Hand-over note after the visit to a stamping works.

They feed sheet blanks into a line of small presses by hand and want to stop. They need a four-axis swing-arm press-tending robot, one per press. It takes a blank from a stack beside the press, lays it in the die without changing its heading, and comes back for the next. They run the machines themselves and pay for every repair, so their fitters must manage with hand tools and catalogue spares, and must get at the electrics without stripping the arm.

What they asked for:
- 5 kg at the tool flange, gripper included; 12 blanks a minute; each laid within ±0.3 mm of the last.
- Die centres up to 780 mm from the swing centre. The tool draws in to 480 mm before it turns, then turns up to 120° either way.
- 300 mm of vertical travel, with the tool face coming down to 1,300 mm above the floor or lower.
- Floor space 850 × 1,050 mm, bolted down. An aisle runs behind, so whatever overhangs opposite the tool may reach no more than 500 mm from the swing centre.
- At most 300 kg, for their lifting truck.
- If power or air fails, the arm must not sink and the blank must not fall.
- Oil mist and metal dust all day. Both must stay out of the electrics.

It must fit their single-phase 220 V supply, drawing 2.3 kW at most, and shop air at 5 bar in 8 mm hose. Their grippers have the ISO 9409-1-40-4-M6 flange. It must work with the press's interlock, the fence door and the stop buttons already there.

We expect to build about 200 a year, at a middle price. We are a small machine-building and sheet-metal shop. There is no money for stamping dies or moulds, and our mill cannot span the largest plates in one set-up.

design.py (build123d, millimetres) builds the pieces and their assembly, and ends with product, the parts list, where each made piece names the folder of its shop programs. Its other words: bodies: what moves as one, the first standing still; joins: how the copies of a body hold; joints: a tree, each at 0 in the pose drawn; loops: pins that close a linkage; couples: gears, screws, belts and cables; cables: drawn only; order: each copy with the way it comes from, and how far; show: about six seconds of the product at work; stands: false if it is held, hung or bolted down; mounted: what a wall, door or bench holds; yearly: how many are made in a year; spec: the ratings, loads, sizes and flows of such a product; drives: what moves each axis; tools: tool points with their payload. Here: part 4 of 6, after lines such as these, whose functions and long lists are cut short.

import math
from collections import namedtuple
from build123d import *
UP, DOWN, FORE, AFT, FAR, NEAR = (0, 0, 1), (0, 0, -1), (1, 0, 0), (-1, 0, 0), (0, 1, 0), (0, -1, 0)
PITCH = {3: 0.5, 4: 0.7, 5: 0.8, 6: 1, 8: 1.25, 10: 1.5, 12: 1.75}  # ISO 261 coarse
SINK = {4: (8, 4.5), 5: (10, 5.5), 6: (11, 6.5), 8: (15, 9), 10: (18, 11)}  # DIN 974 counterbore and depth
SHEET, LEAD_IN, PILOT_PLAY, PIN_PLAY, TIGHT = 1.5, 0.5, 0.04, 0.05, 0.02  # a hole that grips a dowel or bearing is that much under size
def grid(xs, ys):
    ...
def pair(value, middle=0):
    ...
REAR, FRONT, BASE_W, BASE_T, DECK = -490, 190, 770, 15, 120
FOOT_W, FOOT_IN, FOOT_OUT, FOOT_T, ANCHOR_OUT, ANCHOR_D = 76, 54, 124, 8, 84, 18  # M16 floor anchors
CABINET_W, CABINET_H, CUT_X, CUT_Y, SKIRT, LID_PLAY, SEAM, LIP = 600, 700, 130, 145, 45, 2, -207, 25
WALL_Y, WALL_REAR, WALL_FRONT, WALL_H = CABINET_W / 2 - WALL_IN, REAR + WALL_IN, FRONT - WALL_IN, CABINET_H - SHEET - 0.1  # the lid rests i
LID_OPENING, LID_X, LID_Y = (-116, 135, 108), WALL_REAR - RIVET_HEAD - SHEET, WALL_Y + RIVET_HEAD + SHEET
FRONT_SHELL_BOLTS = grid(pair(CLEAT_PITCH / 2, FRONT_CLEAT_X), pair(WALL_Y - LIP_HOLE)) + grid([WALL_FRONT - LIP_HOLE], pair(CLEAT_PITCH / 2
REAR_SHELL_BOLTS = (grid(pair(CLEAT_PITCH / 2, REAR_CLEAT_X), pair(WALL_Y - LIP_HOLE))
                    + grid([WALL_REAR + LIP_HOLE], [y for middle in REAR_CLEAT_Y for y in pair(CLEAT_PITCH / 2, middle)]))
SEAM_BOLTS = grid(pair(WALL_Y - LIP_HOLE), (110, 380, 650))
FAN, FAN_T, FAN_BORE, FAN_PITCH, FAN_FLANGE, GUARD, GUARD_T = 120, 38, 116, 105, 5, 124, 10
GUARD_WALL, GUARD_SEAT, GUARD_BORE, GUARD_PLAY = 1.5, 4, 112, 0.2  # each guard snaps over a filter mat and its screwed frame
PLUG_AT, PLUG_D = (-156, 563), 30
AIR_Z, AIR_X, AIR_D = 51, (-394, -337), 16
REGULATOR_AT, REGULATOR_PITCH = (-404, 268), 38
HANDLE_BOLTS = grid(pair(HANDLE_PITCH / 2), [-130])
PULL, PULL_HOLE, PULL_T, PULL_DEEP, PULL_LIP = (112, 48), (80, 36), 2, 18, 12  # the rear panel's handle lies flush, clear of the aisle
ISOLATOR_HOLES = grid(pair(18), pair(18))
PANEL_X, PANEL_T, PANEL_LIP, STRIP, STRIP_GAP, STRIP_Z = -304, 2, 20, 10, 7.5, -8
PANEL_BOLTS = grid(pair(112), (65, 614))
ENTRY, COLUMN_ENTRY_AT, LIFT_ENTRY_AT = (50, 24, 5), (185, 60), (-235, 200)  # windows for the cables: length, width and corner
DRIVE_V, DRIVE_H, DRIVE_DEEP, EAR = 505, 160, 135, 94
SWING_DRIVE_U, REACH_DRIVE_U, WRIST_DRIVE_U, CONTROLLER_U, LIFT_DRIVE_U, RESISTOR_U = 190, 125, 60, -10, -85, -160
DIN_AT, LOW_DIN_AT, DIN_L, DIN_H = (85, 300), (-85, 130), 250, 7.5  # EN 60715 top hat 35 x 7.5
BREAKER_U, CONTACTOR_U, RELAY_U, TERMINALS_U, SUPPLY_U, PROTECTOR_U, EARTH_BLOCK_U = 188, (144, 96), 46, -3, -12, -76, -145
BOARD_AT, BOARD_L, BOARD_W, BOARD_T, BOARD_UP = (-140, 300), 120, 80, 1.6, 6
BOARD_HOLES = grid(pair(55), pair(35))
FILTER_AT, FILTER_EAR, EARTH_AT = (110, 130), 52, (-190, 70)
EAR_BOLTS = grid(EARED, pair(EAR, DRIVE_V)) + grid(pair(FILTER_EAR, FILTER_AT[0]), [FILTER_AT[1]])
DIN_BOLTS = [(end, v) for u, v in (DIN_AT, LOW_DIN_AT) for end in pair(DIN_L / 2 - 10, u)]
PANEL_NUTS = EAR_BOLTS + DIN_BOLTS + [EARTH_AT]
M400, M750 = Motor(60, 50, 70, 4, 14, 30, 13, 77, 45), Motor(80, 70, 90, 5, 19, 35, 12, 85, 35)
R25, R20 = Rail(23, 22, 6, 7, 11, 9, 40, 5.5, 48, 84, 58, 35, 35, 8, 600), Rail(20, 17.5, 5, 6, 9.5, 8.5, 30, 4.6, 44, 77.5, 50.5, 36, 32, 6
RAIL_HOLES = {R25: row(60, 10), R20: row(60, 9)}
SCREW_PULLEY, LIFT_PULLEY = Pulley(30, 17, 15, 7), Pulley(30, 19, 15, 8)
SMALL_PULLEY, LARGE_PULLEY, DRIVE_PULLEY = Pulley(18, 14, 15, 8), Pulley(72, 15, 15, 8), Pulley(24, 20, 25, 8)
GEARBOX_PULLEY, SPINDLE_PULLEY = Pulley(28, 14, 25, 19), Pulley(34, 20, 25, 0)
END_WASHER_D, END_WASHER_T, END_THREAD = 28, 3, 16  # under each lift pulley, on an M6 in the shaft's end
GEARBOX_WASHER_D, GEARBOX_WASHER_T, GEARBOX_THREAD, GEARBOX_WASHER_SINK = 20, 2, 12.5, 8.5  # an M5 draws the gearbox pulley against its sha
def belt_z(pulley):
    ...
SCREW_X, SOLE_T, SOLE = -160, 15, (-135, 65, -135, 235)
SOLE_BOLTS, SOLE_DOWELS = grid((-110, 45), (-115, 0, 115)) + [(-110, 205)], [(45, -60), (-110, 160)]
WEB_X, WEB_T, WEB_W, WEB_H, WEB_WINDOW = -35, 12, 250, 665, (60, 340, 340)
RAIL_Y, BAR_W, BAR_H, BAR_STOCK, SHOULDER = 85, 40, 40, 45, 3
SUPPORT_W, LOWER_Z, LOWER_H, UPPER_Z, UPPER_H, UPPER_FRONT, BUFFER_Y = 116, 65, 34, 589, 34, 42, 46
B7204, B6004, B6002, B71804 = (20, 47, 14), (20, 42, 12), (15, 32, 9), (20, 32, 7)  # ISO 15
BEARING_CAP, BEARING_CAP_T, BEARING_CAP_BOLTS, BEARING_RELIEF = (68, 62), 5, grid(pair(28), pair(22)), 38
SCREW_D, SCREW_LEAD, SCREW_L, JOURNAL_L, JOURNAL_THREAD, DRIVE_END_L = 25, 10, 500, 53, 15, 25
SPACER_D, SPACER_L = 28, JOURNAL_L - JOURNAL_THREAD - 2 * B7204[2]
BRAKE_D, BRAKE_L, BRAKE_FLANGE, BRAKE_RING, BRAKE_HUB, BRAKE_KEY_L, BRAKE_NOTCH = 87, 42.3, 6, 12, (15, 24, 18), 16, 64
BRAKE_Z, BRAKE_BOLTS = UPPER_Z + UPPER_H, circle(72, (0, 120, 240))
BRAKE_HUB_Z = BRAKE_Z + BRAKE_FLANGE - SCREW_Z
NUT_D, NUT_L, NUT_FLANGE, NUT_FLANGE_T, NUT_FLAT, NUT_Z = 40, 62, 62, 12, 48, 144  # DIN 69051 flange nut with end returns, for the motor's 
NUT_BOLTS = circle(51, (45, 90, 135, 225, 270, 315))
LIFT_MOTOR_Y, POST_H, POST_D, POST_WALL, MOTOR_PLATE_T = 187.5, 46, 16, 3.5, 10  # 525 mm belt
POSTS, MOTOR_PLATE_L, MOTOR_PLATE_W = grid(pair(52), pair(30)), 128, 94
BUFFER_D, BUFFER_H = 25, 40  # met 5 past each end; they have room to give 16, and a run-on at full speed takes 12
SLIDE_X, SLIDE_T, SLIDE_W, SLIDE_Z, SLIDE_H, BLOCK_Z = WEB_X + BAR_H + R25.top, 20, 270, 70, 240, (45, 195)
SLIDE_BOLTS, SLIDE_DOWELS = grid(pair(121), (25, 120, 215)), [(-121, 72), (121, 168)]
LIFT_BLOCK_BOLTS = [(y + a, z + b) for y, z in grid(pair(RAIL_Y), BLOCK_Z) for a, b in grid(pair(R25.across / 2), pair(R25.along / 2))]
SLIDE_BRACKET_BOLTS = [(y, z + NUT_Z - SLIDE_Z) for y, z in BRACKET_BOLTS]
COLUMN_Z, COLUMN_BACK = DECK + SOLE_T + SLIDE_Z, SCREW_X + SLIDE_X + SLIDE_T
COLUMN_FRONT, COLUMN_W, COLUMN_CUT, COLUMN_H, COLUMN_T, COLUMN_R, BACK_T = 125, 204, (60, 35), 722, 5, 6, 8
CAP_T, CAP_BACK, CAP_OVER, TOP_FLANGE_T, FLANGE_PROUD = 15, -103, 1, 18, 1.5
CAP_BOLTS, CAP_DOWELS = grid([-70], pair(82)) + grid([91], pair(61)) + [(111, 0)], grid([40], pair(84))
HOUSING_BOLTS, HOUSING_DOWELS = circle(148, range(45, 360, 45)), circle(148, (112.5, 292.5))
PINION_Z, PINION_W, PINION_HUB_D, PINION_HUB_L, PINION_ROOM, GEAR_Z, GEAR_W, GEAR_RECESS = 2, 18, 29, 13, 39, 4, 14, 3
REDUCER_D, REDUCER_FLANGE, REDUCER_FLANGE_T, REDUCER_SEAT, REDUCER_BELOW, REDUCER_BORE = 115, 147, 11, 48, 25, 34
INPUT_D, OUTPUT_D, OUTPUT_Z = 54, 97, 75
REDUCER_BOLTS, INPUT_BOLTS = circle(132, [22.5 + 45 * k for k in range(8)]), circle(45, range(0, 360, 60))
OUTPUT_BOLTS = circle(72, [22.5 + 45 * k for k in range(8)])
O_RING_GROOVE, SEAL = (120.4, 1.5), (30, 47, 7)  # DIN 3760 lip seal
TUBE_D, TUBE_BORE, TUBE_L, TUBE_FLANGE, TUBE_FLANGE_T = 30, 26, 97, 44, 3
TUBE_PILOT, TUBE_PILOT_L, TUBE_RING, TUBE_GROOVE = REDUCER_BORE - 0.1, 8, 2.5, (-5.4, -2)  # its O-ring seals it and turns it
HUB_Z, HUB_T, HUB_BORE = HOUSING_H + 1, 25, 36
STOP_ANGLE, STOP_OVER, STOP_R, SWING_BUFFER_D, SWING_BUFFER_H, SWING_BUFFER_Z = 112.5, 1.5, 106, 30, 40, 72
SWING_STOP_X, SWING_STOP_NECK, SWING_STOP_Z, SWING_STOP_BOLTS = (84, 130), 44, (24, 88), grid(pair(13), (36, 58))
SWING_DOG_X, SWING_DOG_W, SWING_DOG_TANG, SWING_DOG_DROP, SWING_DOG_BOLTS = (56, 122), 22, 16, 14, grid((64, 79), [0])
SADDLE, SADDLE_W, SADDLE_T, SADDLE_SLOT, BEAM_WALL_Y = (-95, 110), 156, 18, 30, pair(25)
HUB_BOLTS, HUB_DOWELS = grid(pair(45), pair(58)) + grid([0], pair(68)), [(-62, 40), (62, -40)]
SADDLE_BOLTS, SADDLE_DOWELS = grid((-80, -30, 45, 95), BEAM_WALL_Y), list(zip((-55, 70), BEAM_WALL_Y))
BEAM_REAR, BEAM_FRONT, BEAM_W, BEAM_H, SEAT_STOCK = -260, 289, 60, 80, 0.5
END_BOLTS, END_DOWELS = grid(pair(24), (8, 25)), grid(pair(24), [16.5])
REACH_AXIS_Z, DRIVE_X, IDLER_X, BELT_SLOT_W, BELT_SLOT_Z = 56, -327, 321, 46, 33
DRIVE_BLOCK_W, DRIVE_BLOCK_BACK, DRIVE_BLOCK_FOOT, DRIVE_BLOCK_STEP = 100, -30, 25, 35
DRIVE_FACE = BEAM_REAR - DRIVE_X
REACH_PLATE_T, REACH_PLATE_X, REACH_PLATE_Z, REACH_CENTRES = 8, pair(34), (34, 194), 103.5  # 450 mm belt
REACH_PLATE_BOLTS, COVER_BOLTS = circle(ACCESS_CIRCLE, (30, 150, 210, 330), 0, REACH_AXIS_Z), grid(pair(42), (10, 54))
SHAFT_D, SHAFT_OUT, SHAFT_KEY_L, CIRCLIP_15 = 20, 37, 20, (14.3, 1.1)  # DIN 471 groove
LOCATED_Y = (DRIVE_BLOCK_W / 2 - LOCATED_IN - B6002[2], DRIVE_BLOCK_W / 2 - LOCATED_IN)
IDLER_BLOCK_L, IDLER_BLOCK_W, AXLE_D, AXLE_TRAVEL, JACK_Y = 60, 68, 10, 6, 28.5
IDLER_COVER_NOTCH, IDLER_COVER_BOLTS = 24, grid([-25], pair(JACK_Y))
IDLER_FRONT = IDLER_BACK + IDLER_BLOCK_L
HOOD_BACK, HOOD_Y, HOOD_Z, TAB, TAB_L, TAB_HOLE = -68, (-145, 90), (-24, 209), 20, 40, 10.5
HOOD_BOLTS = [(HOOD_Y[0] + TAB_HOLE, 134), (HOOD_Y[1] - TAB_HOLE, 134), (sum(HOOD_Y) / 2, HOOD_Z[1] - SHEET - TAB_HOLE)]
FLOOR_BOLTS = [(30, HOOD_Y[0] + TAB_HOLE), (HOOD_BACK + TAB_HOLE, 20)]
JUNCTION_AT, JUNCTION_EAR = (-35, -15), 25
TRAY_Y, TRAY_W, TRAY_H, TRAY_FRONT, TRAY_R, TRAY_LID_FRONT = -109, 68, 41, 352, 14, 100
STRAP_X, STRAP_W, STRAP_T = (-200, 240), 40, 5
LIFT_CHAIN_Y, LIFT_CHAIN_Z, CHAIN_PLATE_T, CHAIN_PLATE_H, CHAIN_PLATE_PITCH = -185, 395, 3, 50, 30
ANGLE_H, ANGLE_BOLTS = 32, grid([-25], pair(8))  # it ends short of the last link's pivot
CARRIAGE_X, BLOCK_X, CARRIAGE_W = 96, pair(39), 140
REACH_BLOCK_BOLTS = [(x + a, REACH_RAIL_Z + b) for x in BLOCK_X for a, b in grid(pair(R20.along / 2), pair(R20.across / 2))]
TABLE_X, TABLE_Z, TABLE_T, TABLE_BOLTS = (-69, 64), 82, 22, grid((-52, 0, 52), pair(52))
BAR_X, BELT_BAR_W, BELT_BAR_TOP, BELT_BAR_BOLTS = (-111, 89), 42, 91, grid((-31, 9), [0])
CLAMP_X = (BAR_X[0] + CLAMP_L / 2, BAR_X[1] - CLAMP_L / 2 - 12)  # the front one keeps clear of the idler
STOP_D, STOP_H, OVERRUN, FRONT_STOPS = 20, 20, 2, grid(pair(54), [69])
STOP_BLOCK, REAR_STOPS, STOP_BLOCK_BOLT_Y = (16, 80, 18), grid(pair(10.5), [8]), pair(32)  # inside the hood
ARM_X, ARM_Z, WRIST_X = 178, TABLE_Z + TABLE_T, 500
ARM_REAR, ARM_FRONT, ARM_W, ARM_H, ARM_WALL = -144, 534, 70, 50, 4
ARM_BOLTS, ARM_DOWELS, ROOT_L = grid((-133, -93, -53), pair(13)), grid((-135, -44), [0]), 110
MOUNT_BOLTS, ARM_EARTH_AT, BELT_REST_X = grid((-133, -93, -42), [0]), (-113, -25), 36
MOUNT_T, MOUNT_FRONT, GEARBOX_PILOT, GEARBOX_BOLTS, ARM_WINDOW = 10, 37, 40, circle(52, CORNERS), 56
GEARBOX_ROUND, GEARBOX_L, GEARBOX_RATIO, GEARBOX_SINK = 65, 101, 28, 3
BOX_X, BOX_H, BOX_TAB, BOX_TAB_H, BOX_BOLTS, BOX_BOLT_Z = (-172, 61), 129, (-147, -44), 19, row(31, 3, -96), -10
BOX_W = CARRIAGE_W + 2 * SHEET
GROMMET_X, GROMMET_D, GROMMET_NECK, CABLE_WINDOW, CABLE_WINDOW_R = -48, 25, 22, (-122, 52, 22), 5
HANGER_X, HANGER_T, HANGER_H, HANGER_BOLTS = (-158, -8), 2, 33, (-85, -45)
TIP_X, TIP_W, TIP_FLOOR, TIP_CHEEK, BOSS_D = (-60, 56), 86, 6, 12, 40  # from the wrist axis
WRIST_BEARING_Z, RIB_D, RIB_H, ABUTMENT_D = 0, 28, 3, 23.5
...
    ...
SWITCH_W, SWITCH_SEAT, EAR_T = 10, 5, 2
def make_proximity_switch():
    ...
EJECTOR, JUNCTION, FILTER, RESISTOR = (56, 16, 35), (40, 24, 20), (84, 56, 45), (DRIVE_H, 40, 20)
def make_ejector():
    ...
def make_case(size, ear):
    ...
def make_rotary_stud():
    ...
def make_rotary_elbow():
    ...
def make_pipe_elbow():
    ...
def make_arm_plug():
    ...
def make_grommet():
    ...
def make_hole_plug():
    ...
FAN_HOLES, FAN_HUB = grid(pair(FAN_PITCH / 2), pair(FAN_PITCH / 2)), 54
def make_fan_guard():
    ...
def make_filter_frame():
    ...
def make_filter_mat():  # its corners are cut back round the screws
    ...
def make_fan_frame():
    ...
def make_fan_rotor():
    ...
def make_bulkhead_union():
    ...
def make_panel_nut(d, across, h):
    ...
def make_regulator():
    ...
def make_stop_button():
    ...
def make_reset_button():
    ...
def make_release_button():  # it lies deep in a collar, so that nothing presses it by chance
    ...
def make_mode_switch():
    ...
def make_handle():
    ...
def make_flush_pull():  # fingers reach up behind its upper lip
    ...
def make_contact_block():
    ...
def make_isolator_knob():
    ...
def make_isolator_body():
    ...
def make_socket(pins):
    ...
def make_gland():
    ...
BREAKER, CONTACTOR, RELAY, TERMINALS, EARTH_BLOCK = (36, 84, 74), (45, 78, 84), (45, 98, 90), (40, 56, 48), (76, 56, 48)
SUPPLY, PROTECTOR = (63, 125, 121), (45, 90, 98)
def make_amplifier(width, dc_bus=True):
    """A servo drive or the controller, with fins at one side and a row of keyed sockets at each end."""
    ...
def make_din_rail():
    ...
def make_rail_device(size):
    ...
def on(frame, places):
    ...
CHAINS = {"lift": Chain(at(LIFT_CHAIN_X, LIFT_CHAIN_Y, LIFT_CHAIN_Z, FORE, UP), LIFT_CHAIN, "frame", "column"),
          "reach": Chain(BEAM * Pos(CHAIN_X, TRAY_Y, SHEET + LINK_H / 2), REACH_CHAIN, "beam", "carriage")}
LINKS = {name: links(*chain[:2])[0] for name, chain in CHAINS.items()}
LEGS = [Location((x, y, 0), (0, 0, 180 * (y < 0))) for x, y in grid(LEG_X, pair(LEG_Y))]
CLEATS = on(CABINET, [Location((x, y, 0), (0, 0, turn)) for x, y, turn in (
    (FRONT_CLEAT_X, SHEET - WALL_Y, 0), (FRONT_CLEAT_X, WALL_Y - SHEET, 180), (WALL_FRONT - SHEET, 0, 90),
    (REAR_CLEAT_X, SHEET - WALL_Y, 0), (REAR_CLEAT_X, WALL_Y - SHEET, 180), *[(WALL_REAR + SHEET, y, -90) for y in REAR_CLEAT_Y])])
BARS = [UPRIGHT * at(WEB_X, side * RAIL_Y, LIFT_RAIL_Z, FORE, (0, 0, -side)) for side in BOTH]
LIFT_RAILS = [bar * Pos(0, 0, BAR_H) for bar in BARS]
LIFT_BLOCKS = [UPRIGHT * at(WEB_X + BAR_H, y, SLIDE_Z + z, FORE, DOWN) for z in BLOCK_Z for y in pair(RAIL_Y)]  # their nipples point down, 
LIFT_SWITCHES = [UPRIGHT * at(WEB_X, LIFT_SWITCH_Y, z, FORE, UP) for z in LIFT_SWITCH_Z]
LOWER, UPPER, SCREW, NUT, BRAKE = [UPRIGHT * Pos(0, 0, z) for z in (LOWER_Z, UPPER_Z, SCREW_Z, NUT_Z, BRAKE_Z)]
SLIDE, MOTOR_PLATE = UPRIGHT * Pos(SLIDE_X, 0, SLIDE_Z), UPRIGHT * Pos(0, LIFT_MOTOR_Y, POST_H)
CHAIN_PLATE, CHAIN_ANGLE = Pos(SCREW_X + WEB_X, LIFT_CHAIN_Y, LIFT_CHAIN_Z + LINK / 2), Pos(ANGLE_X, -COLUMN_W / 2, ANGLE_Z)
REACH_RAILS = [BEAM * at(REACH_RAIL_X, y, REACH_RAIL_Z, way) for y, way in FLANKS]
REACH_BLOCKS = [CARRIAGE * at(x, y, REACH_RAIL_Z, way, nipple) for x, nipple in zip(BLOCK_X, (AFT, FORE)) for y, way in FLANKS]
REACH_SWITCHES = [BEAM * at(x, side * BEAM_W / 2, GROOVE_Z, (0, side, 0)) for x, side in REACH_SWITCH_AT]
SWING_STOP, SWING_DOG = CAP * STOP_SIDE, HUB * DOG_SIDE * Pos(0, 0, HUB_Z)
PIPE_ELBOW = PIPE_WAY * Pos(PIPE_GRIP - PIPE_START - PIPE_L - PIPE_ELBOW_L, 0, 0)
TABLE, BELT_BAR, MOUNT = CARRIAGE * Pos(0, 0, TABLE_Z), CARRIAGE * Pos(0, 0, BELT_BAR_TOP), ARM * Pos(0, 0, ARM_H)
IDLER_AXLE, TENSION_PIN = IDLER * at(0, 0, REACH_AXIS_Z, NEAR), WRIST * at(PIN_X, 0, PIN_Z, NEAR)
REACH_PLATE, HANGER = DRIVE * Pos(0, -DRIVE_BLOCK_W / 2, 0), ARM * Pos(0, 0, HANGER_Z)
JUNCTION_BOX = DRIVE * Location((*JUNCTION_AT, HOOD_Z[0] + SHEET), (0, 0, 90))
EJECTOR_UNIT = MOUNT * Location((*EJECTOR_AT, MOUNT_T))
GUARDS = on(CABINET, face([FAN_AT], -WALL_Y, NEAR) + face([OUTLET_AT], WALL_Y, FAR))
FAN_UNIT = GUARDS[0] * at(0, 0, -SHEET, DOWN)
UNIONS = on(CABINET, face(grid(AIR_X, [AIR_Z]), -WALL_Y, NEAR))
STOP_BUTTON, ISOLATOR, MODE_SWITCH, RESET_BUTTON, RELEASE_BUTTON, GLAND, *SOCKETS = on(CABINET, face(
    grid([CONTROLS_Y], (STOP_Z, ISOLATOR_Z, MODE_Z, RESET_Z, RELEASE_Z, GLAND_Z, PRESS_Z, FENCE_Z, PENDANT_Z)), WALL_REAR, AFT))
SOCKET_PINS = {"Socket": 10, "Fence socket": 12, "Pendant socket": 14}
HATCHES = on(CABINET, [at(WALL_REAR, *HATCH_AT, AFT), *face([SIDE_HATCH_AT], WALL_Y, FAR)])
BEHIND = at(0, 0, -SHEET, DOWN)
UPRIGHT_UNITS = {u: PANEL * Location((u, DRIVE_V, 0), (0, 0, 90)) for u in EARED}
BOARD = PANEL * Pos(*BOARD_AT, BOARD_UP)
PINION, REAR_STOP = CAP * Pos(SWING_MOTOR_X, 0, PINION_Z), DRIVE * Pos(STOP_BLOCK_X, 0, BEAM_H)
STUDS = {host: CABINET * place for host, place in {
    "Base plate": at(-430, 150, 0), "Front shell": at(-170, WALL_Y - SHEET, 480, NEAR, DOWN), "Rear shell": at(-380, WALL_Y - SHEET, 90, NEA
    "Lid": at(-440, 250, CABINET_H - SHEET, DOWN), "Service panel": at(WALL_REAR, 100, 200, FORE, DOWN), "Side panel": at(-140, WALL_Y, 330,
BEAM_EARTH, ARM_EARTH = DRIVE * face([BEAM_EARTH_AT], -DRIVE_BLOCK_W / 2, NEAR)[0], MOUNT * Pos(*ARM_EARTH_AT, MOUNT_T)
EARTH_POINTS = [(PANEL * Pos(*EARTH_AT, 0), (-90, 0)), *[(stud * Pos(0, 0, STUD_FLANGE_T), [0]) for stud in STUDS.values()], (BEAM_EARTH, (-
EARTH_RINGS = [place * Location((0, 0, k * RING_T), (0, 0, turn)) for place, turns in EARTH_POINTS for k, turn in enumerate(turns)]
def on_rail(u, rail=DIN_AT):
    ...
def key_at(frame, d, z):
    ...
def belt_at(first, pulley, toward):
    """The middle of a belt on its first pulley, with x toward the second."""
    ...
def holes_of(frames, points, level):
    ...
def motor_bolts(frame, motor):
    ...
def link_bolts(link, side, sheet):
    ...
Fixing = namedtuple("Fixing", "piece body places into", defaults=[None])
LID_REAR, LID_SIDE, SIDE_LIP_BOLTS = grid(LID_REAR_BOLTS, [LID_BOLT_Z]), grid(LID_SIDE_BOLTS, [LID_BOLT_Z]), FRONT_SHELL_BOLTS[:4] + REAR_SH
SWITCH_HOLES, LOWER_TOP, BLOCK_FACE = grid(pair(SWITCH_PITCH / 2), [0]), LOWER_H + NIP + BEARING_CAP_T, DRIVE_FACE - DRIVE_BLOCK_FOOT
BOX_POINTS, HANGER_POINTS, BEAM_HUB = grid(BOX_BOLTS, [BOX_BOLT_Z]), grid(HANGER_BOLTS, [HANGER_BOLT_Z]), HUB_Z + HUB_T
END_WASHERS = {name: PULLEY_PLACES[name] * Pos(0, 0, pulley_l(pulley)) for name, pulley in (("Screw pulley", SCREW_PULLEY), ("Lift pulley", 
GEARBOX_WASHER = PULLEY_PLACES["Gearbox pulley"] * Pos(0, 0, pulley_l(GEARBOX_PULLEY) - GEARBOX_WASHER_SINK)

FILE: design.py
FIXINGS = {name: Fixing(*entry) for name, entry in {
    "upright dowels": ("Dowel 10x30", "frame", on(UPRIGHT, face(SOLE_DOWELS, -SOLE_T - BASE_T)), "Base plate-1"),
    "upright": ("Screw M12x30", "frame", on(UPRIGHT, face(SOLE_BOLTS))),
    "lift rails": ("Screw M6x25", "frame", holes_of(LIFT_RAILS, grid(RAIL_HOLES[R25], [0]), R25.h - R25.sink)),
    "lift switches": ("Screw M3x12", "frame", holes_of(LIFT_SWITCHES, SWITCH_HOLES, SWITCH_SEAT)),
    "chain plate": ("Screw M5x12", "frame", on(UPRIGHT, face(WEB_CHAIN_BOLTS, WEB_X + CHAIN_PLATE_T, FORE))),
    "ball nut": ("Screw M6x25", "column", on(NUT, face(NUT_BOLTS, -NUT_FLANGE_T, DOWN))),
    "bearing cap": ("Screw M5x12", "frame", on(LOWER, face(BEARING_CAP_BOLTS, LOWER_TOP))),
    **{f"{name} end": ("Screw M6x12", body, [END_WASHERS[name] * Pos(0, 0, END_WASHER_T)]) for name, body in zip(END_WASHERS, ("lift screw", "lift rotor"))},
    "bearing blocks": ("Screw M8x80", "frame", on(UPRIGHT, face(WEB_BLOCK_BOLTS, -WEB_X, FORE))),
    "brake": ("Screw M4x50", "frame", on(BRAKE, face(BRAKE_BOLTS, BRAKE_L))),
    "lift motor": ("Screw M5x16", "frame", motor_bolts(LIFT_MOTOR, M750)),
    "lift motor plate": ("Screw M8x70", "frame", on(MOTOR_PLATE, face(POSTS, MOTOR_PLATE_T))),
    "lift blocks": ("Screw M6x20", "column", on(SLIDE, face(LIFT_BLOCK_BOLTS, SLIDE_T - SINK[6][1], FORE))),
    "nut bracket": ("Screw M8x25", "column", on(SLIDE, face(SLIDE_BRACKET_BOLTS, SLIDE_T - SINK[8][1], FORE))),
    "column dowels": ("Dowel 8x24", "column", on(SLIDE, face(SLIDE_DOWELS, SLIDE_T + BACK_T - 24, FORE)), "Lift plate-1"),
    "column": ("Screw M10x25", "column", on(SLIDE, face(SLIDE_BOLTS, SLIDE_T + BACK_T, FORE))),
    "chain angle": ("Button screw M5x8", "column", on(CHAIN_ANGLE, face(ANGLE_BOLTS, -CHAIN_PLATE_T, NEAR))),
    "lift chain start": ("Button screw M4x8", "frame", link_bolts(LINKS["lift"][0], -1, CHAIN_PLATE_T)),
    "lift chain end": ("Button screw M4x8", "column", link_bolts(LINKS["lift"][-1], 1, CHAIN_PLATE_T)),
    "swing motor": ("Screw M5x16", "column", motor_bolts(SWING_MOTOR, M750)),
    "housing dowels": ("Dowel 8x24", "column", on(CAP, face(HOUSING_DOWELS, -12)), "Cap-1"),
    "housing": ("Screw M8x20", "column", on(CAP, face(HOUSING_BOLTS, 8.5 - CAP_T, DOWN))),
    "gear": ("Screw M4x16", "swing input", on(GEAR, face(INPUT_BOLTS, GEAR_Z + 4, DOWN))),
    "reducer": ("Screw M6x25", "column", on(CAP, face(REDUCER_BOLTS, REDUCER_SEAT + REDUCER_FLANGE_T))),
    "pinion": ("Set screw", "swing rotor", [PINION * at(0, -M750.shaft / 2 - SET_SCREW_L, -PINION_HUB_L / 2, NEAR)]),
    "hub": ("Screw M6x25", "beam", on(HUB, face(OUTPUT_BOLTS, BEAM_HUB - 9))),
    "hub dowels": ("Dowel 8x24", "beam", on(HUB, face(HUB_DOWELS, BEAM_HUB - 11)), "Swing hub-1"),
    "swing dog": ("Screw M6x16", "beam", on(SWING_DOG, face(SWING_DOG_BOLTS, SINK[6][1], DOWN))),
    "swing stop": ("Screw M10x45", "column", on(SWING_STOP, face(SWING_STOP_BOLTS, SWING_STOP_X[1] - SINK[10][1], FORE))),
    "cap dowels": ("Dowel 8x24", "column", on(CAP, face(CAP_DOWELS, -CAP_T - 17)), "Column top flange-1"),
    "cap": ("Screw M8x20", "column", on(CAP, face(CAP_BOLTS, -8))),
    "standoffs": ("Standoff", "frame", on(PANEL, face(STANDOFF_POINTS, -PANEL_T)), "Electrical plate-1"),
    "board": ("Button screw M3x6", "frame", on(BOARD, face(BOARD_HOLES, BOARD_T))),
    "plate nuts": ("Clinch nut M4", "frame", on(PANEL, face(PANEL_NUTS, -PANEL_T, DOWN)), "Electrical plate-1"),
    "drives": ("Button screw M4x6", "frame", on(PANEL, face(EAR_BOLTS, EAR_T))),
    "din rails": ("Button screw M4x6", "frame", on(PANEL, face(DIN_BOLTS, 1))),
    "earth": ("Button screw M4x8", "frame", on(PANEL, face([EARTH_AT], 2 * RING_T + WASHER_T))),
    "electrical plate": ("Screw M6x12", "frame", on(PANEL, face(PANEL_BOLTS))),
    "seam nuts": ("Clinch nut M6", "frame", on(CABINET, face(SEAM_BOLTS, SEAM + SHEET, FORE)), "Front shell-1"),
    "front lid nut": ("Rivet nut M5", "frame", on(CABINET, face(LID_SIDE[1:], WALL_Y, FAR)), "Front shell-1"),
    "rear lid nut": ("Rivet nut M5", "frame", on(CABINET, face(LID_SIDE[:1], WALL_Y, FAR)), "Rear shell-1"),
    "end lid nuts": ("Rivet nut M5", "frame", on(CABINET, face(LID_REAR, WALL_REAR, AFT)), "Rear shell-1"),
    "rear wall nuts": ("Clinch nut M5", "frame", on(CABINET, face(HATCH_POINTS, WALL_REAR + SHEET, FORE)), "Rear shell-1"),
    "far wall nuts": ("Clinch nut M5", "frame", on(CABINET, face(SIDE_HATCH_POINTS, WALL_Y - SHEET, NEAR)), "Front shell-1"),
    **{f"{host} earth": ("Nut M4", "frame", [stud * Pos(0, 0, STUD_FLANGE_T + RING_T + WASHER_T)]) for host, stud in STUDS.items()},
    "fan": ("Screw M4x50", "frame", on(GUARDS[0], face(FAN_HOLES, GUARD_SEAT))),
    "fan nuts": ("Nut M4", "frame", on(FAN_UNIT, face(FAN_HOLES, FAN_T))),
    "outlet": ("Screw M4x12", "frame", on(GUARDS[1], face(FAN_HOLES, GUARD_SEAT))),
    "outlet nuts": ("Nut M4", "frame", on(GUARDS[1], face(FAN_HOLES, -SHEET, DOWN))),
    "regulator": ("Button screw M4x8", "frame", on(CABINET, face(REGULATOR_BOLTS, -WALL_Y, NEAR))),
    "isolator": ("Screw M4x16", "frame", on(ISOLATOR, face(ISOLATOR_HOLES, 5))),
    **{f"{wall} lip": ("Button screw M6x12", "frame", on(CABINET, face(points, SHEET))) for wall, points in (
        ("near", SIDE_LIP_BOLTS[0::2]), ("far", SIDE_LIP_BOLTS[1::2]), ("front", FRONT_SHELL_BOLTS[4:]), ("rear", REAR_SHELL_BOLTS[4:]))},
    "seam": ("Button screw M6x12", "frame", on(CABINET, face(SEAM_BOLTS, SEAM - SHEET, AFT))),
    "lid rear": ("Button screw M5x16", "frame", on(CABINET, face(LID_REAR, LID_X, AFT))),
    "lid side": ("Button screw M5x16", "frame", on(CABINET, face(LID_SIDE, LID_Y, FAR))),
    "service panel": ("Button screw M5x8", "frame", on(CABINET, face(HATCH_POINTS, WALL_REAR - SHEET, AFT))),
    "side panel": ("Button screw M5x8", "frame", on(CABINET, face(SIDE_HATCH_POINTS, WALL_Y + SHEET, FAR))),
    "pull nuts": ("Clinch nut M4", "frame", on(HATCHES[0], face(HANDLE_BOLTS, 0, DOWN)), "Service panel-1"),
    "pull": ("Button screw M4x6", "frame", on(HATCHES[0], face(HANDLE_BOLTS, SHEET + PULL_T))),
    "handle": ("Button screw M4x10", "frame", on(HATCHES[1], face(HANDLE_BOLTS, 0, DOWN))),
    "rear dowels": ("Dowel 5x12", "beam", on(BEAM, face(END_DOWELS, BEAM_REAR + 8, AFT)), "Beam-1"),
    "front dowels": ("Dowel 5x12", "beam", on(BEAM, face(END_DOWELS, BEAM_FRONT - 8, FORE)), "Beam-1"),
    "beam dowels": ("Dowel 6x16", "beam", on(BEAM, face(SADDLE_DOWELS, 8, DOWN)), "Beam-1"),
    "beam": ("Screw M6x25", "beam", on(BEAM, face(SADDLE_BOLTS, SINK[6][1] - SADDLE_T, DOWN))),
    "near rail": ("Screw M5x20", "beam", holes_of(REACH_RAILS[:1], grid(RAIL_HOLES[R20], [0]), R20.h - R20.sink)),
    "far rail": ("Screw M5x20", "beam", holes_of(REACH_RAILS[1:], grid(RAIL_HOLES[R20], [0]), R20.h - R20.sink)),
    "near switches": ("Screw M3x12", "beam", holes_of(REACH_SWITCHES[:2], SWITCH_HOLES, SWITCH_SEAT)),
    "far switch": ("Screw M3x12", "beam", holes_of(REACH_SWITCHES[2:], SWITCH_HOLES, SWITCH_SEAT)),
    "saddle": ("Screw M8x20", "beam", on(BEAM, face(HUB_BOLTS, -SINK[8][1]))),
    "reach motor": ("Screw M4x14", "beam", motor_bolts(REACH_MOTOR, M400)),
    "reach motor plate": ("Screw M5x20", "beam", on(REACH_PLATE, face(REACH_PLATE_BOLTS, -REACH_PLATE_T, NEAR))),
    "beam earth": ("Button screw M4x10", "beam", [BEAM_EARTH * Pos(0, 0, 2 * RING_T + WASHER_T)]),
    "junction nuts": ("Clinch nut M4", "beam", on(DRIVE, face(JUNCTION_BOLTS, HOOD_Z[0], DOWN)), "Cover frame-1"),
    "junction": ("Button screw M4x6", "beam", on(JUNCTION_BOX, face(grid(pair(JUNCTION_EAR), [0]), EAR_T))),
    "cover frame": ("Button screw M4x10", "beam", on(DRIVE, face(COVER_BOLTS, DRIVE_FACE + SHEET, FORE))),
    "drive block": ("Screw M6x35", "beam", on(DRIVE, face(END_BOLTS, BLOCK_FACE, AFT))),
    "stop block": ("Screw M6x25", "beam", on(REAR_STOP, face(grid([0], STOP_BLOCK_BOLT_Y), STOP_BLOCK[2] - SINK[6][1]))),
    "idler block": ("Screw M6x45", "beam", on(IDLER, face(END_BOLTS, IDLER_FRONT - IDLER_SINK, FORE))),
    "idler jacks": ("Screw M4x30", "beam", on(IDLER, face(grid(pair(JACK_Y), [REACH_AXIS_Z]), IDLER_FRONT - SINK[4][1], FORE))),
    "idler cover": ("Button screw M4x8", "beam", on(IDLER, face(IDLER_COVER_BOLTS, BEAM_H + SHEET))),
    "near side": ("Screw M5x10", "carriage", on(CARRIAGE, face(REACH_BLOCK_BOLTS, 5 - CARRIAGE_W / 2, NEAR))),
    "far side": ("Screw M5x10", "carriage", on(CARRIAGE, face(REACH_BLOCK_BOLTS, CARRIAGE_W / 2 - 5, FAR))),
    "belt clamps": ("Screw M4x20", "carriage", on(BELT_BAR, face(BELT_CLAMP_BOLTS, -4.5))),
    "carriage plate": ("Screw M6x30", "carriage", on(TABLE, face(TABLE_BOLTS, TABLE_T - SINK[6][1]))),
    "belt bar": ("Screw M6x20", "carriage", on(TABLE, face(BELT_BAR_BOLTS, TABLE_T - SINK[6][1]))),
    "tip": ("Button screw M5x16", "carriage", on(WRIST, face(TIP_BOLTS, -TIP_FLOOR, DOWN))),
    "tip jacks": ("Screw M4x45", "carriage", on(WRIST, face(grid(pair(PIN_JACK_Y), [PIN_Z]), TIP_X[0] - 45, AFT))),
    "jack nuts": ("Nut M4", "carriage", [WRIST * at(PIN_X - (PIN_D - PIN_PLAY) / 2, y, PIN_Z, AFT, UP) for y in pair(PIN_JACK_Y)]),
    "wrist cover": ("Button screw M3x6", "carriage", on(WRIST, face(WRIST_COVER_BOLTS, ARM_H + SHEET))),
    "gearbox": ("Screw M5x16", "carriage", on(MOUNT, face(GEARBOX_BOLTS, GEARBOX_SINK, DOWN))),
    "Gearbox pulley end": ("Screw M5x12", "gearbox shaft", [GEARBOX_WASHER * Pos(0, 0, GEARBOX_WASHER_T)]),
    "gearbox plate": ("Screw M6x25", "carriage", on(MOUNT, face(MOUNT_BOLTS, MOUNT_T))),
    "arm dowels": ("Dowel 6x16", "carriage", on(ARM, face(ARM_DOWELS, -9.5)), "Carriage plate-1"),
    "arm": ("Screw M6x60", "carriage", on(MOUNT, face(ARM_BOLTS))),
    "arm earth": ("Button screw M4x10", "carriage", [ARM_EARTH * Pos(0, 0, RING_T + WASHER_T)]),
    "ejector": ("Button screw M4x10", "carriage", on(MOUNT, face(EJECTOR_BOLTS, MOUNT_T + EAR_T))),
    "tray": ("Screw M5x16", "beam", on(BEAM, face(grid(STRAP_X, BEAM_WALL_Y), -STRAP_T, DOWN))),
    "hanger nuts": ("Clinch nut M4", "carriage", on(ARM, face(HANGER_POINTS, SHEET - BOX_W / 2, FAR)), "Carriage box-1"),
    "box near": ("Button screw M4x8", "carriage", on(ARM, face(BOX_POINTS, -BOX_W / 2, NEAR))),
    "box far": ("Button screw M4x8", "carriage", on(ARM, face(BOX_POINTS, BOX_W / 2, FAR))),
    "hanger": ("Button screw M4x8", "carriage", on(ARM, face(HANGER_POINTS, -BOX_W / 2 - HANGER_T, NEAR))),
    "reach chain start": ("Button screw M4x6", "beam", link_bolts(LINKS["reach"][0], -1, SHEET)),
    "reach chain end": ("Button screw M4x6", "carriage", link_bolts(LINKS["reach"][-1], 1, HANGER_T)),
    "wrist motor": ("Screw M4x16", "carriage", motor_bolts(WRIST_MOTOR, M400)),
    "hood nuts": ("Clinch nut M4", "beam", on(DRIVE, face(HOOD_BOLTS[:2], DRIVE_FACE - SHEET, AFT)), "Hood-1"),
    "tab nut": ("Clinch nut M4", "beam", on(DRIVE, face(HOOD_BOLTS[2:], DRIVE_FACE - SHEET, AFT)), "Hood tab-1"),
    "hood floor nuts": ("Clinch nut M4", "beam", on(DRIVE, face(FLOOR_BOLTS, HOOD_Z[0] + 2 * SHEET)), "Hood-1"),
    "hood": ("Button screw M4x8", "beam", on(DRIVE, face(HOOD_BOLTS, DRIVE_FACE + SHEET, FORE))),
    "hood floor": ("Button screw M4x8", "beam", on(DRIVE, face(FLOOR_BOLTS, HOOD_Z[0], DOWN))),
    **{name: ("Set screw", body, [PULLEY_PLACES[name] * set_screw_at(pulley)]) for name, pulley, body in (
        ("Screw pulley", SCREW_PULLEY, "lift screw"), ("Lift pulley", LIFT_PULLEY, "lift rotor"), ("Small pulley", SMALL_PULLEY, "reach rotor"),
        ("Large pulley", LARGE_PULLEY, "reach shaft"), ("Drive pulley", DRIVE_PULLEY, "reach shaft"), ("Gearbox pulley", GEARBOX_PULLEY, "gearbox shaft"))},
}.items()}


def each(places, piece):
    return [place * piece for place in places]


def spots(piece):
    return [place for fixing in FIXINGS.values() if fixing.piece == piece for place in fixing.places]


MOTORS_400, BEARING_PLACES = [REACH_MOTOR, WRIST_MOTOR], {
    B7204: [SCREW * Pos(0, 0, -k * B7204[2]) for k in (2, 1)], B6004: [SCREW * Pos(0, 0, SCREW_L)],
    B6002: [REACH_SHAFT * Pos(0, 0, z) for z in (-LOCATED_Y[1], DRIVE_BLOCK_W / 2 - B6002[2])],
    B71804: [WRIST * Pos(0, 0, z) for z in (WRIST_BEARING_Z, BOSS_TOP - B71804[2])]}
SPINDLE_PULLEY_PLACE, SPACER_Z = WRIST * Pos(0, 0, WRIST_PULLEY_Z), -2 * B7204[2] - SPACER_L

if __name__ == "__main__":
    assembly = Compound(children=[
        CABINET * make_base_plate(),  # Base plate-1
        *each([leg * Pos(0, 0, FOOT_T) for leg in LEGS], make_leg()),  # Leg
        *each(LEGS, make_foot()),  # Foot
        CABINET * make_front_shell(),  # Front shell-1
        CABINET * make_rear_shell(),  # Rear shell-1
        *each(CLEATS, make_shell_cleat()),  # Shell cleat
        HATCHES[0] * make_service_panel(),  # Service panel-1
        HATCHES[1] * make_side_panel(),  # Side panel-1
        HATCHES[0] * Pos(0, 0, SHEET) * make_flush_pull(),  # Flush pull-1
        HATCHES[1] * Pos(0, 0, SHEET) * make_handle(),  # Handle-1
        CABINET * Pos(0, 0, CABINET_H) * make_lid(),  # Lid-1
        *each(GUARDS, make_fan_guard()),  # Fan guard
        *each(GUARDS, make_filter_frame()),  # Filter frame
        *each(GUARDS, make_filter_mat()),  # Filter mat
        FAN_UNIT * make_fan_frame(),  # Fan frame-1
        FAN_UNIT * make_fan_rotor(),  # Fan rotor-1
        CABINET * face([PLUG_AT], -WALL_Y, NEAR)[0] * make_hole_plug(),  # Hole plug-1
        *each(UNIONS, make_bulkhead_union()),  # Air union
        *each([union * BEHIND for union in UNIONS], make_panel_nut(AIR_D, 19, 2.5)),  # Air union nut
        CABINET * at(REGULATOR_AT[0], SHEET - WALL_Y, REGULATOR_AT[1], FAR, AFT) * make_regulator(),  # Filter regulator-1
        STOP_BUTTON * make_stop_button(),  # Stop button-1
        STOP_BUTTON * make_contact_block(),  # Stop button contacts-1
        MODE_SWITCH * make_mode_switch(),  # Mode switch-1
        MODE_SWITCH * make_contact_block(),  # Mode switch contacts-1
        RESET_BUTTON * make_reset_button(),  # Reset button-1
        RESET_BUTTON * make_contact_block(),  # Reset button contacts-1
        RELEASE_BUTTON * make_release_button(),  # Release button-1
        RELEASE_BUTTON * make_contact_block(),  # Release button contacts-1
        ISOLATOR * make_isolator_knob(),  # Isolator knob-1
        ISOLATOR * make_isolator_body(),  # Isolator body-1
        SOCKETS[0] * Pos(0, 0, -SHEET) * make_socket(SOCKET_PINS["Socket"]),  # Socket-1
        SOCKETS[1] * Pos(0, 0, -SHEET) * make_socket(SOCKET_PINS["Fence socket"]),  # Fence socket-1
        SOCKETS[2] * Pos(0, 0, -SHEET) * make_socket(SOCKET_PINS["Pendant socket"]),  # Pendant socket-1
        *each(SOCKETS, make_panel_nut(20, 23, 2)),  # Socket nut
        GLAND * make_gland(),  # Cable gland-1
        GLAND * BEHIND * make_panel_nut(20, 26, 6),  # Cable gland nut-1
        PANEL * make_electrical_plate(),  # Electrical plate-1
        PANEL * make_plate_seal(),  # Plate seal-1
        PANEL * make_floor_seal(),  # Floor seal-1
        PANEL * Pos(*COLUMN_ENTRY_AT, 0) * make_plate_entry([(y, -z, d) for y, z, d in LIFT_BUNDLE]),  # Column entry grommet-1
        PANEL * Pos(*LIFT_ENTRY_AT, 0) * make_plate_entry(MOTOR_BUNDLE.values()),  # Lift entry grommet-1
        *each(STUDS.values(), make_earth_stud()),  # Earth stud
        *each(EARTH_RINGS, make_earth_ring()),  # Earth ring
        *each([place * Pos(0, 0, len(turns) * RING_T) for place, turns in EARTH_POINTS], make_spring_washer()),  # Spring washer
        *each(on(PANEL, face(PANEL_BOLTS, -PANEL_T, DOWN)), make_plate_spacer()),  # Plate spacer
        BOARD * make_interface_board(),  # Interface board-1
        *each([UPRIGHT_UNITS[u] for u in (LIFT_DRIVE_U, SWING_DRIVE_U)], make_amplifier(55)),  # Servo drive 750 W

        *each([UPRIGHT_UNITS[u] for u in (REACH_DRIVE_U, WRIST_DRIVE_U)], make_amplifier(45)),  # Servo drive 400 W
        UPRIGHT_UNITS[CONTROLLER_U] * make_amplifier(60, dc_bus=False),  # Motion controller-1
        UPRIGHT_UNITS[RESISTOR_U] * make_case(RESISTOR, EAR),  # Braking resistor-1
        PANEL * Pos(*FILTER_AT, 0) * make_case(FILTER, FILTER_EAR),  # Mains filter-1
        *each(on(PANEL, face([DIN_AT, LOW_DIN_AT])), make_din_rail()),  # DIN rail
        on_rail(SUPPLY_U, LOW_DIN_AT) * make_rail_device(SUPPLY),  # Power supply-1
        on_rail(PROTECTOR_U, LOW_DIN_AT) * make_rail_device(PROTECTOR),  # Circuit protector-1
        on_rail(EARTH_BLOCK_U, LOW_DIN_AT) * make_rail_device(EARTH_BLOCK),  # Earth block-1
        on_rail(BREAKER_U) * make_rail_device(BREAKER),  # Circuit breaker-1
        *each([on_rail(u) for u in CONTACTOR_U], make_rail_device(CONTACTOR)),  # Contactor
        on_rail(RELAY_U) * make_rail_device(RELAY),  # Safety relay-1
        on_rail(TERMINALS_U) * make_rail_device(TERMINALS),  # Terminal block-1
        UPRIGHT * make_upright_foot(),  # Upright foot-1
        UPRIGHT * Pos(WEB_X, 0, 0) * make_upright_web(),  # Upright web-1
        *each(BARS, make_rail_bar()),  # Rail bar
        *each([UPRIGHT * Pos(WEB_X - WEB_T, y, 0) for y in pair(RAIL_Y)], make_gusset()),  # Gusset
        *each(LIFT_RAILS, make_rail(R25)),  # Lift rail
        *each(LIFT_BLOCKS, make_rail_block(R25)),  # Lift block
        LOWER * make_lower_bearing_block(),  # Lower bearing block-1
        SCREW * make_bearing_cap(),  # Bearing cap-1
        UPPER * make_upper_bearing_block(),  # Upper bearing block-1
        *each(on(LOWER, face(grid([0], pair(BUFFER_Y)), LOWER_H)) + on(UPPER, face(grid([0], pair(BUFFER_Y)), 0, DOWN)), make_buffer(BUFFER_D, BUFFER_H, 6, 10)),  # Lift buffer
        SCREW * make_ball_screw(),  # Ball screw-1
        NUT * make_ball_nut(),  # Ball nut-1
        NUT * make_nut_bracket(),  # Nut bracket-1
        SCREW * Pos(0, 0, SPACER_Z) * make_bearing_spacer(),  # Bearing spacer-1
        SCREW * Pos(0, 0, SCREW_L + B6004[2]) * make_circlip(CIRCLIP_20),  # Circlip 20-1
        BRAKE * make_brake_body(),  # Screw brake body-1
        SCREW * Pos(0, 0, BRAKE_HUB_Z) * make_brake_rotor(),  # Screw brake rotor-1
        *each(on(UPRIGHT, face(LIFT_POSTS)), make_motor_post()),  # Motor post
        MOTOR_PLATE * make_lift_motor_plate(),  # Lift motor plate-1
        LIFT_MOTOR * make_end_shield(M750),  # Lift motor shield-1
        LIFT_MOTOR * make_stator(M750),  # Lift motor stator-1
        LIFT_MOTOR * make_encoder(M750),  # Lift motor encoder-1
        LIFT_MOTOR * make_rotor(M750),  # Lift motor rotor-1
        PULLEY_PLACES["Screw pulley"] * make_pulley(SCREW_PULLEY),  # Screw pulley-1
        PULLEY_PLACES["Lift pulley"] * make_pulley(LIFT_PULLEY),  # Lift pulley-1
        *each(END_WASHERS.values(), make_end_washer(6, END_WASHER_D, END_WASHER_T)),  # End washer
        belt_at(PULLEY_PLACES["Screw pulley"], SCREW_PULLEY, LIFT_MOTOR) * make_belt(SCREW_PULLEY, LIFT_PULLEY, LIFT_MOTOR_Y),  # Lift belt-1
        SLIDE * make_lift_plate(),  # Lift plate-1
        CHAIN_PLATE * make_chain_plate(),  # Chain plate-1
        CHAIN_ANGLE * make_chain_angle(),  # Chain angle-1
        COLUMN * Pos(COLUMN_BACK, 0, 0) * make_column_back(),  # Column back-1
        COLUMN * make_column_shell(),  # Column shell-1
        COLUMN * Pos(0, 0, COLUMN_H) * make_column_top_flange(),  # Column top flange-1
        CAP * make_cap(),  # Cap-1
        CAP * Pos(0, 0, -SEAL[2] - 0.5) * make_lip_seal(),  # Lip seal-1
        SWING_MOTOR * make_end_shield(M750),  # Swing motor shield-1
        SWING_MOTOR * make_stator(M750),  # Swing motor stator-1
        SWING_MOTOR * make_encoder(M750),  # Swing motor encoder-1
        SWING_MOTOR * make_rotor(M750),  # Swing motor rotor-1
        PINION * make_swing_pinion(),  # Swing pinion-1
        GEAR * Pos(0, 0, GEAR_Z) * make_swing_gear(),  # Swing gear-1
        CAP * make_swing_housing(),  # Swing housing-1
        CAP * Pos(0, 0, REDUCER_SEAT - O_RING_GROOVE[1] / 2) * make_o_ring(REDUCER_D, 2),  # O-ring-1
        CAP * make_reducer_housing(),  # Reducer housing-1
        GEAR * make_reducer_input(),  # Reducer input-1
        HUB * make_reducer_output(),  # Reducer output-1
        HUB * Pos(0, 0, OUTPUT_Z) * make_cable_tube(),  # Cable tube-1
        HUB * Pos(0, 0, OUTPUT_Z + sum(TUBE_GROOVE) / 2) * make_o_ring(TUBE_D, TUBE_RING),  # Tube O-ring-1
        HUB * Pos(0, 0, HUB_Z) * make_swing_hub(),  # Swing hub-1
        SWING_DOG * make_swing_dog(),  # Swing dog-1
        SWING_STOP * make_swing_stop(),  # Swing stop-1
        *each(on(SWING_STOP, SWING_BUFFERS), make_buffer(SWING_BUFFER_D, SWING_BUFFER_H, 8, 10)),  # Swing buffer
        CAP * GREASE_PORTS[0] * make_grease_nipple(),  # Grease nipple-1
        CAP * GREASE_PORTS[1] * make_relief_valve(),  # Grease relief-1
        BEAM * make_saddle(),  # Saddle-1
        BEAM * make_beam(),  # Beam-1
        *each(REACH_RAILS, make_rail(R20)),  # Reach rail
        *each(REACH_BLOCKS, make_rail_block(R20)),  # Reach block
        REAR_STOP * make_stop_block(),  # Stop block-1
        *each(on(REAR_STOP, face(REAR_STOPS, STOP_BLOCK[0] / 2, FORE)) + on(BEAM, face(FRONT_STOPS, BEAM_FRONT, AFT)), make_buffer(STOP_D, STOP_H, 6, 10)),  # Reach buffer
        *each(LIFT_SWITCHES + REACH_SWITCHES, make_proximity_switch()),  # Proximity switch
        DRIVE * make_drive_block(),  # Drive block-1
        REACH_SHAFT * make_drive_shaft(),  # Drive shaft-1
        *each([REACH_SHAFT * at(0, 0, -LOCATED_Y[1], DOWN), SCREW * Pos(0, 0, BRAKE_HUB_Z + BRAKE_HUB[2])], make_circlip(CIRCLIP_15)),  # Circlip 15
        *each(on(DRIVE, BORE_CIRCLIPS), make_bore_circlip()),  # Bore circlip 32
        REACH_PLATE * make_reach_motor_plate(),  # Reach motor plate-1
        *each(MOTORS_400, make_end_shield(M400)),  # Arm motor shield
        *each(MOTORS_400, make_stator(M400)),  # Arm motor stator
        *each(MOTORS_400, make_encoder(M400)),  # Arm motor encoder
        *each(MOTORS_400, make_rotor(M400)),  # Arm motor rotor
        PULLEY_PLACES["Small pulley"] * make_pulley(SMALL_PULLEY),  # Small pulley-1
        PULLEY_PLACES["Large pulley"] * make_pulley(LARGE_PULLEY),  # Large pulley-1
        PULLEY_PLACES["Drive pulley"] * make_pulley(DRIVE_PULLEY),  # Drive pulley-1
        belt_at(PULLEY_PLACES["Large pulley"], LARGE_PULLEY, REACH_MOTOR) * make_belt(LARGE_PULLEY, SMALL_PULLEY, REACH_CENTRES),  # Motor belt-1
        belt_at(PULLEY_PLACES["Drive pulley"], DRIVE_PULLEY, IDLER_AXLE) * make_belt(DRIVE_PULLEY, IDLER_WHEEL, IDLER_X - DRIVE_X, [-1]),  # Reach belt-1
        IDLER * make_idler_block(),  # Idler block-1
        IDLER_AXLE * make_idler_axle(),  # Idler axle-1
        IDLER_AXLE * make_idler_sleeve(),  # Idler sleeve-1
        IDLER_AXLE * Pos(0, 0, -belt_z(IDLER_WHEEL)) * make_idler_wheel(),  # Idler wheel-1
        IDLER * Pos(0, 0, BEAM_H) * make_idler_cover(),  # Idler cover-1
        DRIVE * make_cover_frame(),  # Cover frame-1
        DRIVE * make_hood(),  # Hood-1
        DRIVE * Pos(DRIVE_FACE, HOOD_BOLTS[2][0], HOOD_Z[1] - SHEET) * make_hood_tab(),  # Hood tab-1
        DRIVE * make_cable_entry(),  # Cable entry grommet-1
        BEAM * Pos(TIE_X, 0, -20.3) * make_cable_tie(),  # Cable tie-1
        JUNCTION_BOX * make_case(JUNCTION, JUNCTION_EAR),  # Junction box-1
        BEAM * Pos(0, TRAY_Y, 0) * make_tray(),  # Tray-1
        BEAM * Pos(0, TRAY_Y, TRAY_H) * make_tray_lid(),  # Tray lid-1
        *each([BEAM * Pos(x, 0, 0) for x in STRAP_X], make_tray_strap()),  # Tray strap
        CARRIAGE * make_side_plate(),  # Side plate-1
        CARRIAGE * make_far_side_plate(),  # Far side plate-1
        TABLE * make_carriage_plate(),  # Carriage plate-1
        BELT_BAR * make_belt_bar(),  # Belt bar-1
        *each([CARRIAGE * Pos(x, 0, CLAMP_Z) for x in CLAMP_X], make_belt_clamp()),  # Belt clamp
        ARM * make_arm(),  # Arm-1
        ARM * Pos(0, 0, ARM_WALL) * make_root_block(),  # Root block-1
        ARM * at(ARM_FRONT, 0, ARM_H / 2, FORE, UP) * make_arm_plug(),  # Arm plug-1
        MOUNT * make_gearbox_plate(),  # Gearbox plate-1
        GEARBOX * make_gearbox_housing(),  # Gearbox housing-1
        GEARBOX * make_gearbox_input(),  # Gearbox input-1
        GEARBOX * make_gearbox_output(),  # Gearbox output-1
        PULLEY_PLACES["Gearbox pulley"] * make_pulley(GEARBOX_PULLEY),  # Gearbox pulley-1
        GEARBOX_WASHER * make_end_washer(5, GEARBOX_WASHER_D, GEARBOX_WASHER_T),  # Gearbox washer-1
        SPINDLE_PULLEY_PLACE * make_pulley(SPINDLE_PULLEY),  # Spindle pulley-1
        belt_at(PULLEY_PLACES["Gearbox pulley"], GEARBOX_PULLEY, WRIST) * make_belt(GEARBOX_PULLEY, SPINDLE_PULLEY, WRIST_X),  # Wrist belt-1
        WRIST * make_tip_block(),  # Tip block-1
        WRIST * Pos(0, 0, ARM_WALL) * make_nut_plate(),  # Nut plate-1
        TENSION_PIN * make_tension_pin(),  # Tension pin-1
        WRIST * make_wrist_spindle(),  # Wrist spindle-1
        WRIST * Pos(0, 0, RIB_Z) * make_wrist_spacer(),  # Wrist spacer-1
        WRIST * Pos(0, 0, SPINDLE_TOP) * make_rotary_stud(),  # Rotary elbow stud-1
        ARM * PIPE_WAY * Pos(0, 0, SPINDLE_TOP - ELBOW_Z) * make_rotary_elbow(),  # Rotary elbow body-1
        ARM * PIPE_WAY * at(-PIPE_START, 0, 0, AFT) * make_vacuum_pipe(),  # Vacuum pipe-1
        ARM * PIPE_ELBOW * make_pipe_elbow(),  # Pipe elbow-1
        WRIST * Pos(0, 0, ARM_H) * make_wrist_cover(),  # Wrist cover-1
        EJECTOR_UNIT * make_ejector(),  # Vacuum ejector-1
        ARM * make_carriage_box(),  # Carriage box-1
        ARM * Pos(GROMMET_X, 0, BOX_H) * make_grommet(),  # Grommet-1
        *each([DRIVE * FRAME_WINDOW, ARM * BOX_WINDOW], make_edge_grommet()),  # Edge grommet
        HANGER * make_chain_hanger(),  # Chain hanger-1
        *each([link for chain in LINKS.values() for link in (chain[0], chain[-1])], make_chain_link(end=True)),  # Chain end
        *each([link for chain in LINKS.values() for link in chain[1:-1]], make_chain_link()),  # Chain link
        *each([LINKS["lift"][k] for k in (0, -1)], make_cable_clamp(LIFT_BUNDLE)),  # Lift cable clamp
        *each([LINKS["reach"][k] for k in (0, -1)], make_cable_clamp(REACH_BUNDLE)),  # Reach cable clamp
        *each(BEARING_PLACES[B7204], make_inner_ring(B7204)),  # Bearing 7204 inner
        *each(BEARING_PLACES[B7204], make_outer_ring(B7204)),  # Bearing 7204 outer
        *each(BEARING_PLACES[B6004], make_inner_ring(B6004)),  # Bearing 6004 inner
        *each(BEARING_PLACES[B6004], make_outer_ring(B6004)),  # Bearing 6004 outer
        *each(BEARING_PLACES[B6002], make_inner_ring(B6002)),  # Bearing 6002 inner
        *each(BEARING_PLACES[B6002], make_outer_ring(B6002)),  # Bearing 6002 outer
        *each(BEARING_PLACES[B71804], make_inner_ring(B71804)),  # Bearing 71804 inner
        *each(BEARING_PLACES[B71804], make_outer_ring(B71804)),  # Bearing 71804 outer
        *each([SCREW * Pos(0, 0, SPACER_Z - LOCK_NUT_H), WRIST * Pos(0, 0, SPINDLE_TOP - LOCK_NUT_H)], make_lock_nut()),  # Lock nut
        *each([key_at(SCREW, SCREW_PULLEY.bore, -JOURNAL_L - DRIVE_END_L / 2), key_at(REACH_SHAFT, LARGE_PULLEY.bore, SHAFT_KEY_Z[1])], make_key(5, SHAFT_KEY_L)),  # Key 5x20
        key_at(SCREW, BRAKE_HUB[0], BRAKE_HUB_Z + BRAKE_HUB[2] / 2) * make_key(5, BRAKE_KEY_L),  # Key 5x16-1
        key_at(REACH_SHAFT, SHAFT_D, SHAFT_KEY_Z[0]) * make_key(6, SHAFT_KEY_L),  # Key 6x20-1
        key_at(WRIST, SPINDLE_PULLEY.bore, SPINDLE_KEY_Z) * make_key(6, SPINDLE_KEY_L),  # Key 6x12-1
        *each(spots("Button screw M3x6"), make_button_screw(3, 6)),  # Button screw M3x6
        *each(spots("Button screw M4x6"), make_button_screw(4, 6)),  # Button screw M4x6
        *each(spots("Button screw M4x8"), make_button_screw(4, 8)),  # Button screw M4x8
        *each(spots("Button screw M4x10"), make_button_screw(4, 10)),  # Button screw M4x10
        *each(spots("Button screw M5x8"), make_button_screw(5, 8)),  # Button screw M5x8
        *each(spots("Button screw M5x16"), make_button_screw(5, 16)),  # Button screw M5x16
        *each(spots("Button screw M6x12"), make_button_screw(6, 12)),  # Button screw M6x12
        *each(spots("Clinch nut M4"), make_clinch_nut(4)),  # Clinch nut M4
        *each(spots("Clinch nut M5"), make_clinch_nut(5)),  # Clinch nut M5
        *each(spots("Clinch nut M6"), make_clinch_nut(6)),  # Clinch nut M6
        *each(spots("Dowel 5x12"), make_dowel(5, 12)),  # Dowel 5x12
        *each(spots("Dowel 6x16"), make_dowel(6, 16)),  # Dowel 6x16
        *each(spots("Dowel 8x24"), make_dowel(8, 24)),  # Dowel 8x24
        *each(spots("Dowel 10x30"), make_dowel(10, 30)),  # Dowel 10x30
        *each(spots("Nut M4"), make_nut()),  # Nut M4
        *each(spots("Rivet nut M5"), make_rivet_nut(5)),  # Rivet nut M5
        *each(spots("Screw M3x12"), make_screw(3, 12)),  # Screw M3x12
        *each(spots("Screw M4x12"), make_screw(4, 12)),  # Screw M4x12
        *each(spots("Screw M4x14"), make_screw(4, 14)),  # Screw M4x14
        *each(spots("Screw M4x16"), make_screw(4, 16)),  # Screw M4x16
        *each(spots("Screw M4x20"), make_screw(4, 20)),  # Screw M4x20
        *each(spots("Screw M4x30"), make_screw(4, 30)),  # Screw M4x30
        *each(spots("Screw M4x45"), make_screw(4, 45)),  # Screw M4x45
        *each(spots("Screw M4x50"), make_screw(4, 50)),  # Screw M4x50
        *each(spots("Screw M5x10"), make_screw(5, 10)),  # Screw M5x10
        *each(spots("Screw M5x12"), make_screw(5, 12)),  # Screw M5x12
        *each(spots("Screw M5x16"), make_screw(5, 16)),  # Screw M5x16
        *each(spots("Screw M5x20"), make_screw(5, 20)),  # Screw M5x20
        *each(spots("Screw M6x12"), make_screw(6, 12)),  # Screw M6x12
        *each(spots("Screw M6x16"), make_screw(6, 16)),  # Screw M6x16
        *each(spots("Screw M6x20"), make_screw(6, 20)),  # Screw M6x20
        *each(spots("Screw M6x25"), make_screw(6, 25)),  # Screw M6x25
        *each(spots("Screw M6x30"), make_screw(6, 30)),  # Screw M6x30
        *each(spots("Screw M6x35"), make_screw(6, 35)),  # Screw M6x35
        *each(spots("Screw M6x45"), make_screw(6, 45)),  # Screw M6x45
        *each(spots("Screw M6x60"), make_screw(6, 60)),  # Screw M6x60
        *each(spots("Screw M8x20"), make_screw(8, 20)),  # Screw M8x20
        *each(spots("Screw M8x25"), make_screw(8, 25)),  # Screw M8x25
        *each(spots("Screw M8x70"), make_screw(8, 70)),  # Screw M8x70
        *each(spots("Screw M8x80"), make_screw(8, 80)),  # Screw M8x80
        *each(spots("Screw M10x25"), make_screw(10, 25)),  # Screw M10x25
        *each(spots("Screw M10x45"), make_screw(10, 45)),  # Screw M10x45
        *each(spots("Screw M12x30"), make_screw(12, 30)),  # Screw M12x30
        *each(spots("Set screw"), make_set_screw()),  # Set screw
        *each(spots("Standoff"), make_standoff()),  # Standoff
    ])


# Names of copies
def copies(piece, *numbers):
    return [f"{piece}-{n}" for n in numbers]


def one(*pieces, n=1):
    return [f"{piece}-{n}" for piece in pieces]


def fixed(job):
    before = list(FIXINGS.values())[:list(FIXINGS).index(job)]
    first = 1 + sum(len(fixing.places) for fixing in before if fixing.piece == FIXINGS[job].piece)
    return copies(FIXINGS[job].piece, *range(first, first + len(FIXINGS[job].places)))


def rings(size, n):
    return one(f"Bearing {size} inner", f"Bearing {size} outer", n=n)


def motor_parts(name, *more, n=1):
    return one(*[f"{name} motor {part}" for part in ("shield", "stator", "encoder", *more)], n=n)


def chain_copies(name):
    second = name == "reach"
    first = 1 + second * (len(LINKS["lift"]) - 2)
    return [f"Chain end-{1 + 2 * second}", *copies("Chain link", *range(first, first + len(LINKS[name]) - 2)), f"Chain end-{2 + 2 * second}"]


def chain_bodies(name):
    return [CHAINS[name].start, *[f"{name} link {k}" for k in range(1, len(LINKS[name]) - 1)], CHAINS[name].end]


def point(place, *local):
    return [round(v, 3) for v in (place * Pos(*local)).position] if local else [round(v, 3) for v in place.position]


def heading(place, way=UP):
    return [round(v, 5) for v in (place * Pos(*way)).position - place.position]


# Pieces
def made(material, finish, *names):
    return {name: {"folder": name.lower().replace(" ", "_"), "material": material, "finish": finish} for name in names}


def thread(d, places, depth, male=False, pitch=None):
    return [{"male": male, "d": d, "pitch": pitch or PITCH[d], "from": point(place), "to": point(place, 0, 0, -depth)} for place in places]


def unit(name, *parts):
    """A bought unit; each part is its name, material, finish, grams and threads."""
    return {part: {"bought": name, "material": material, "finish": finish, "grams": grams, **({"threads": sum(threads, [])} if threads else {}),
                   **({"flexible": True} if "belt" in name and "rubber" in material or "grommet" in name else {})}
                   for part, material, finish, grams, *threads in parts}
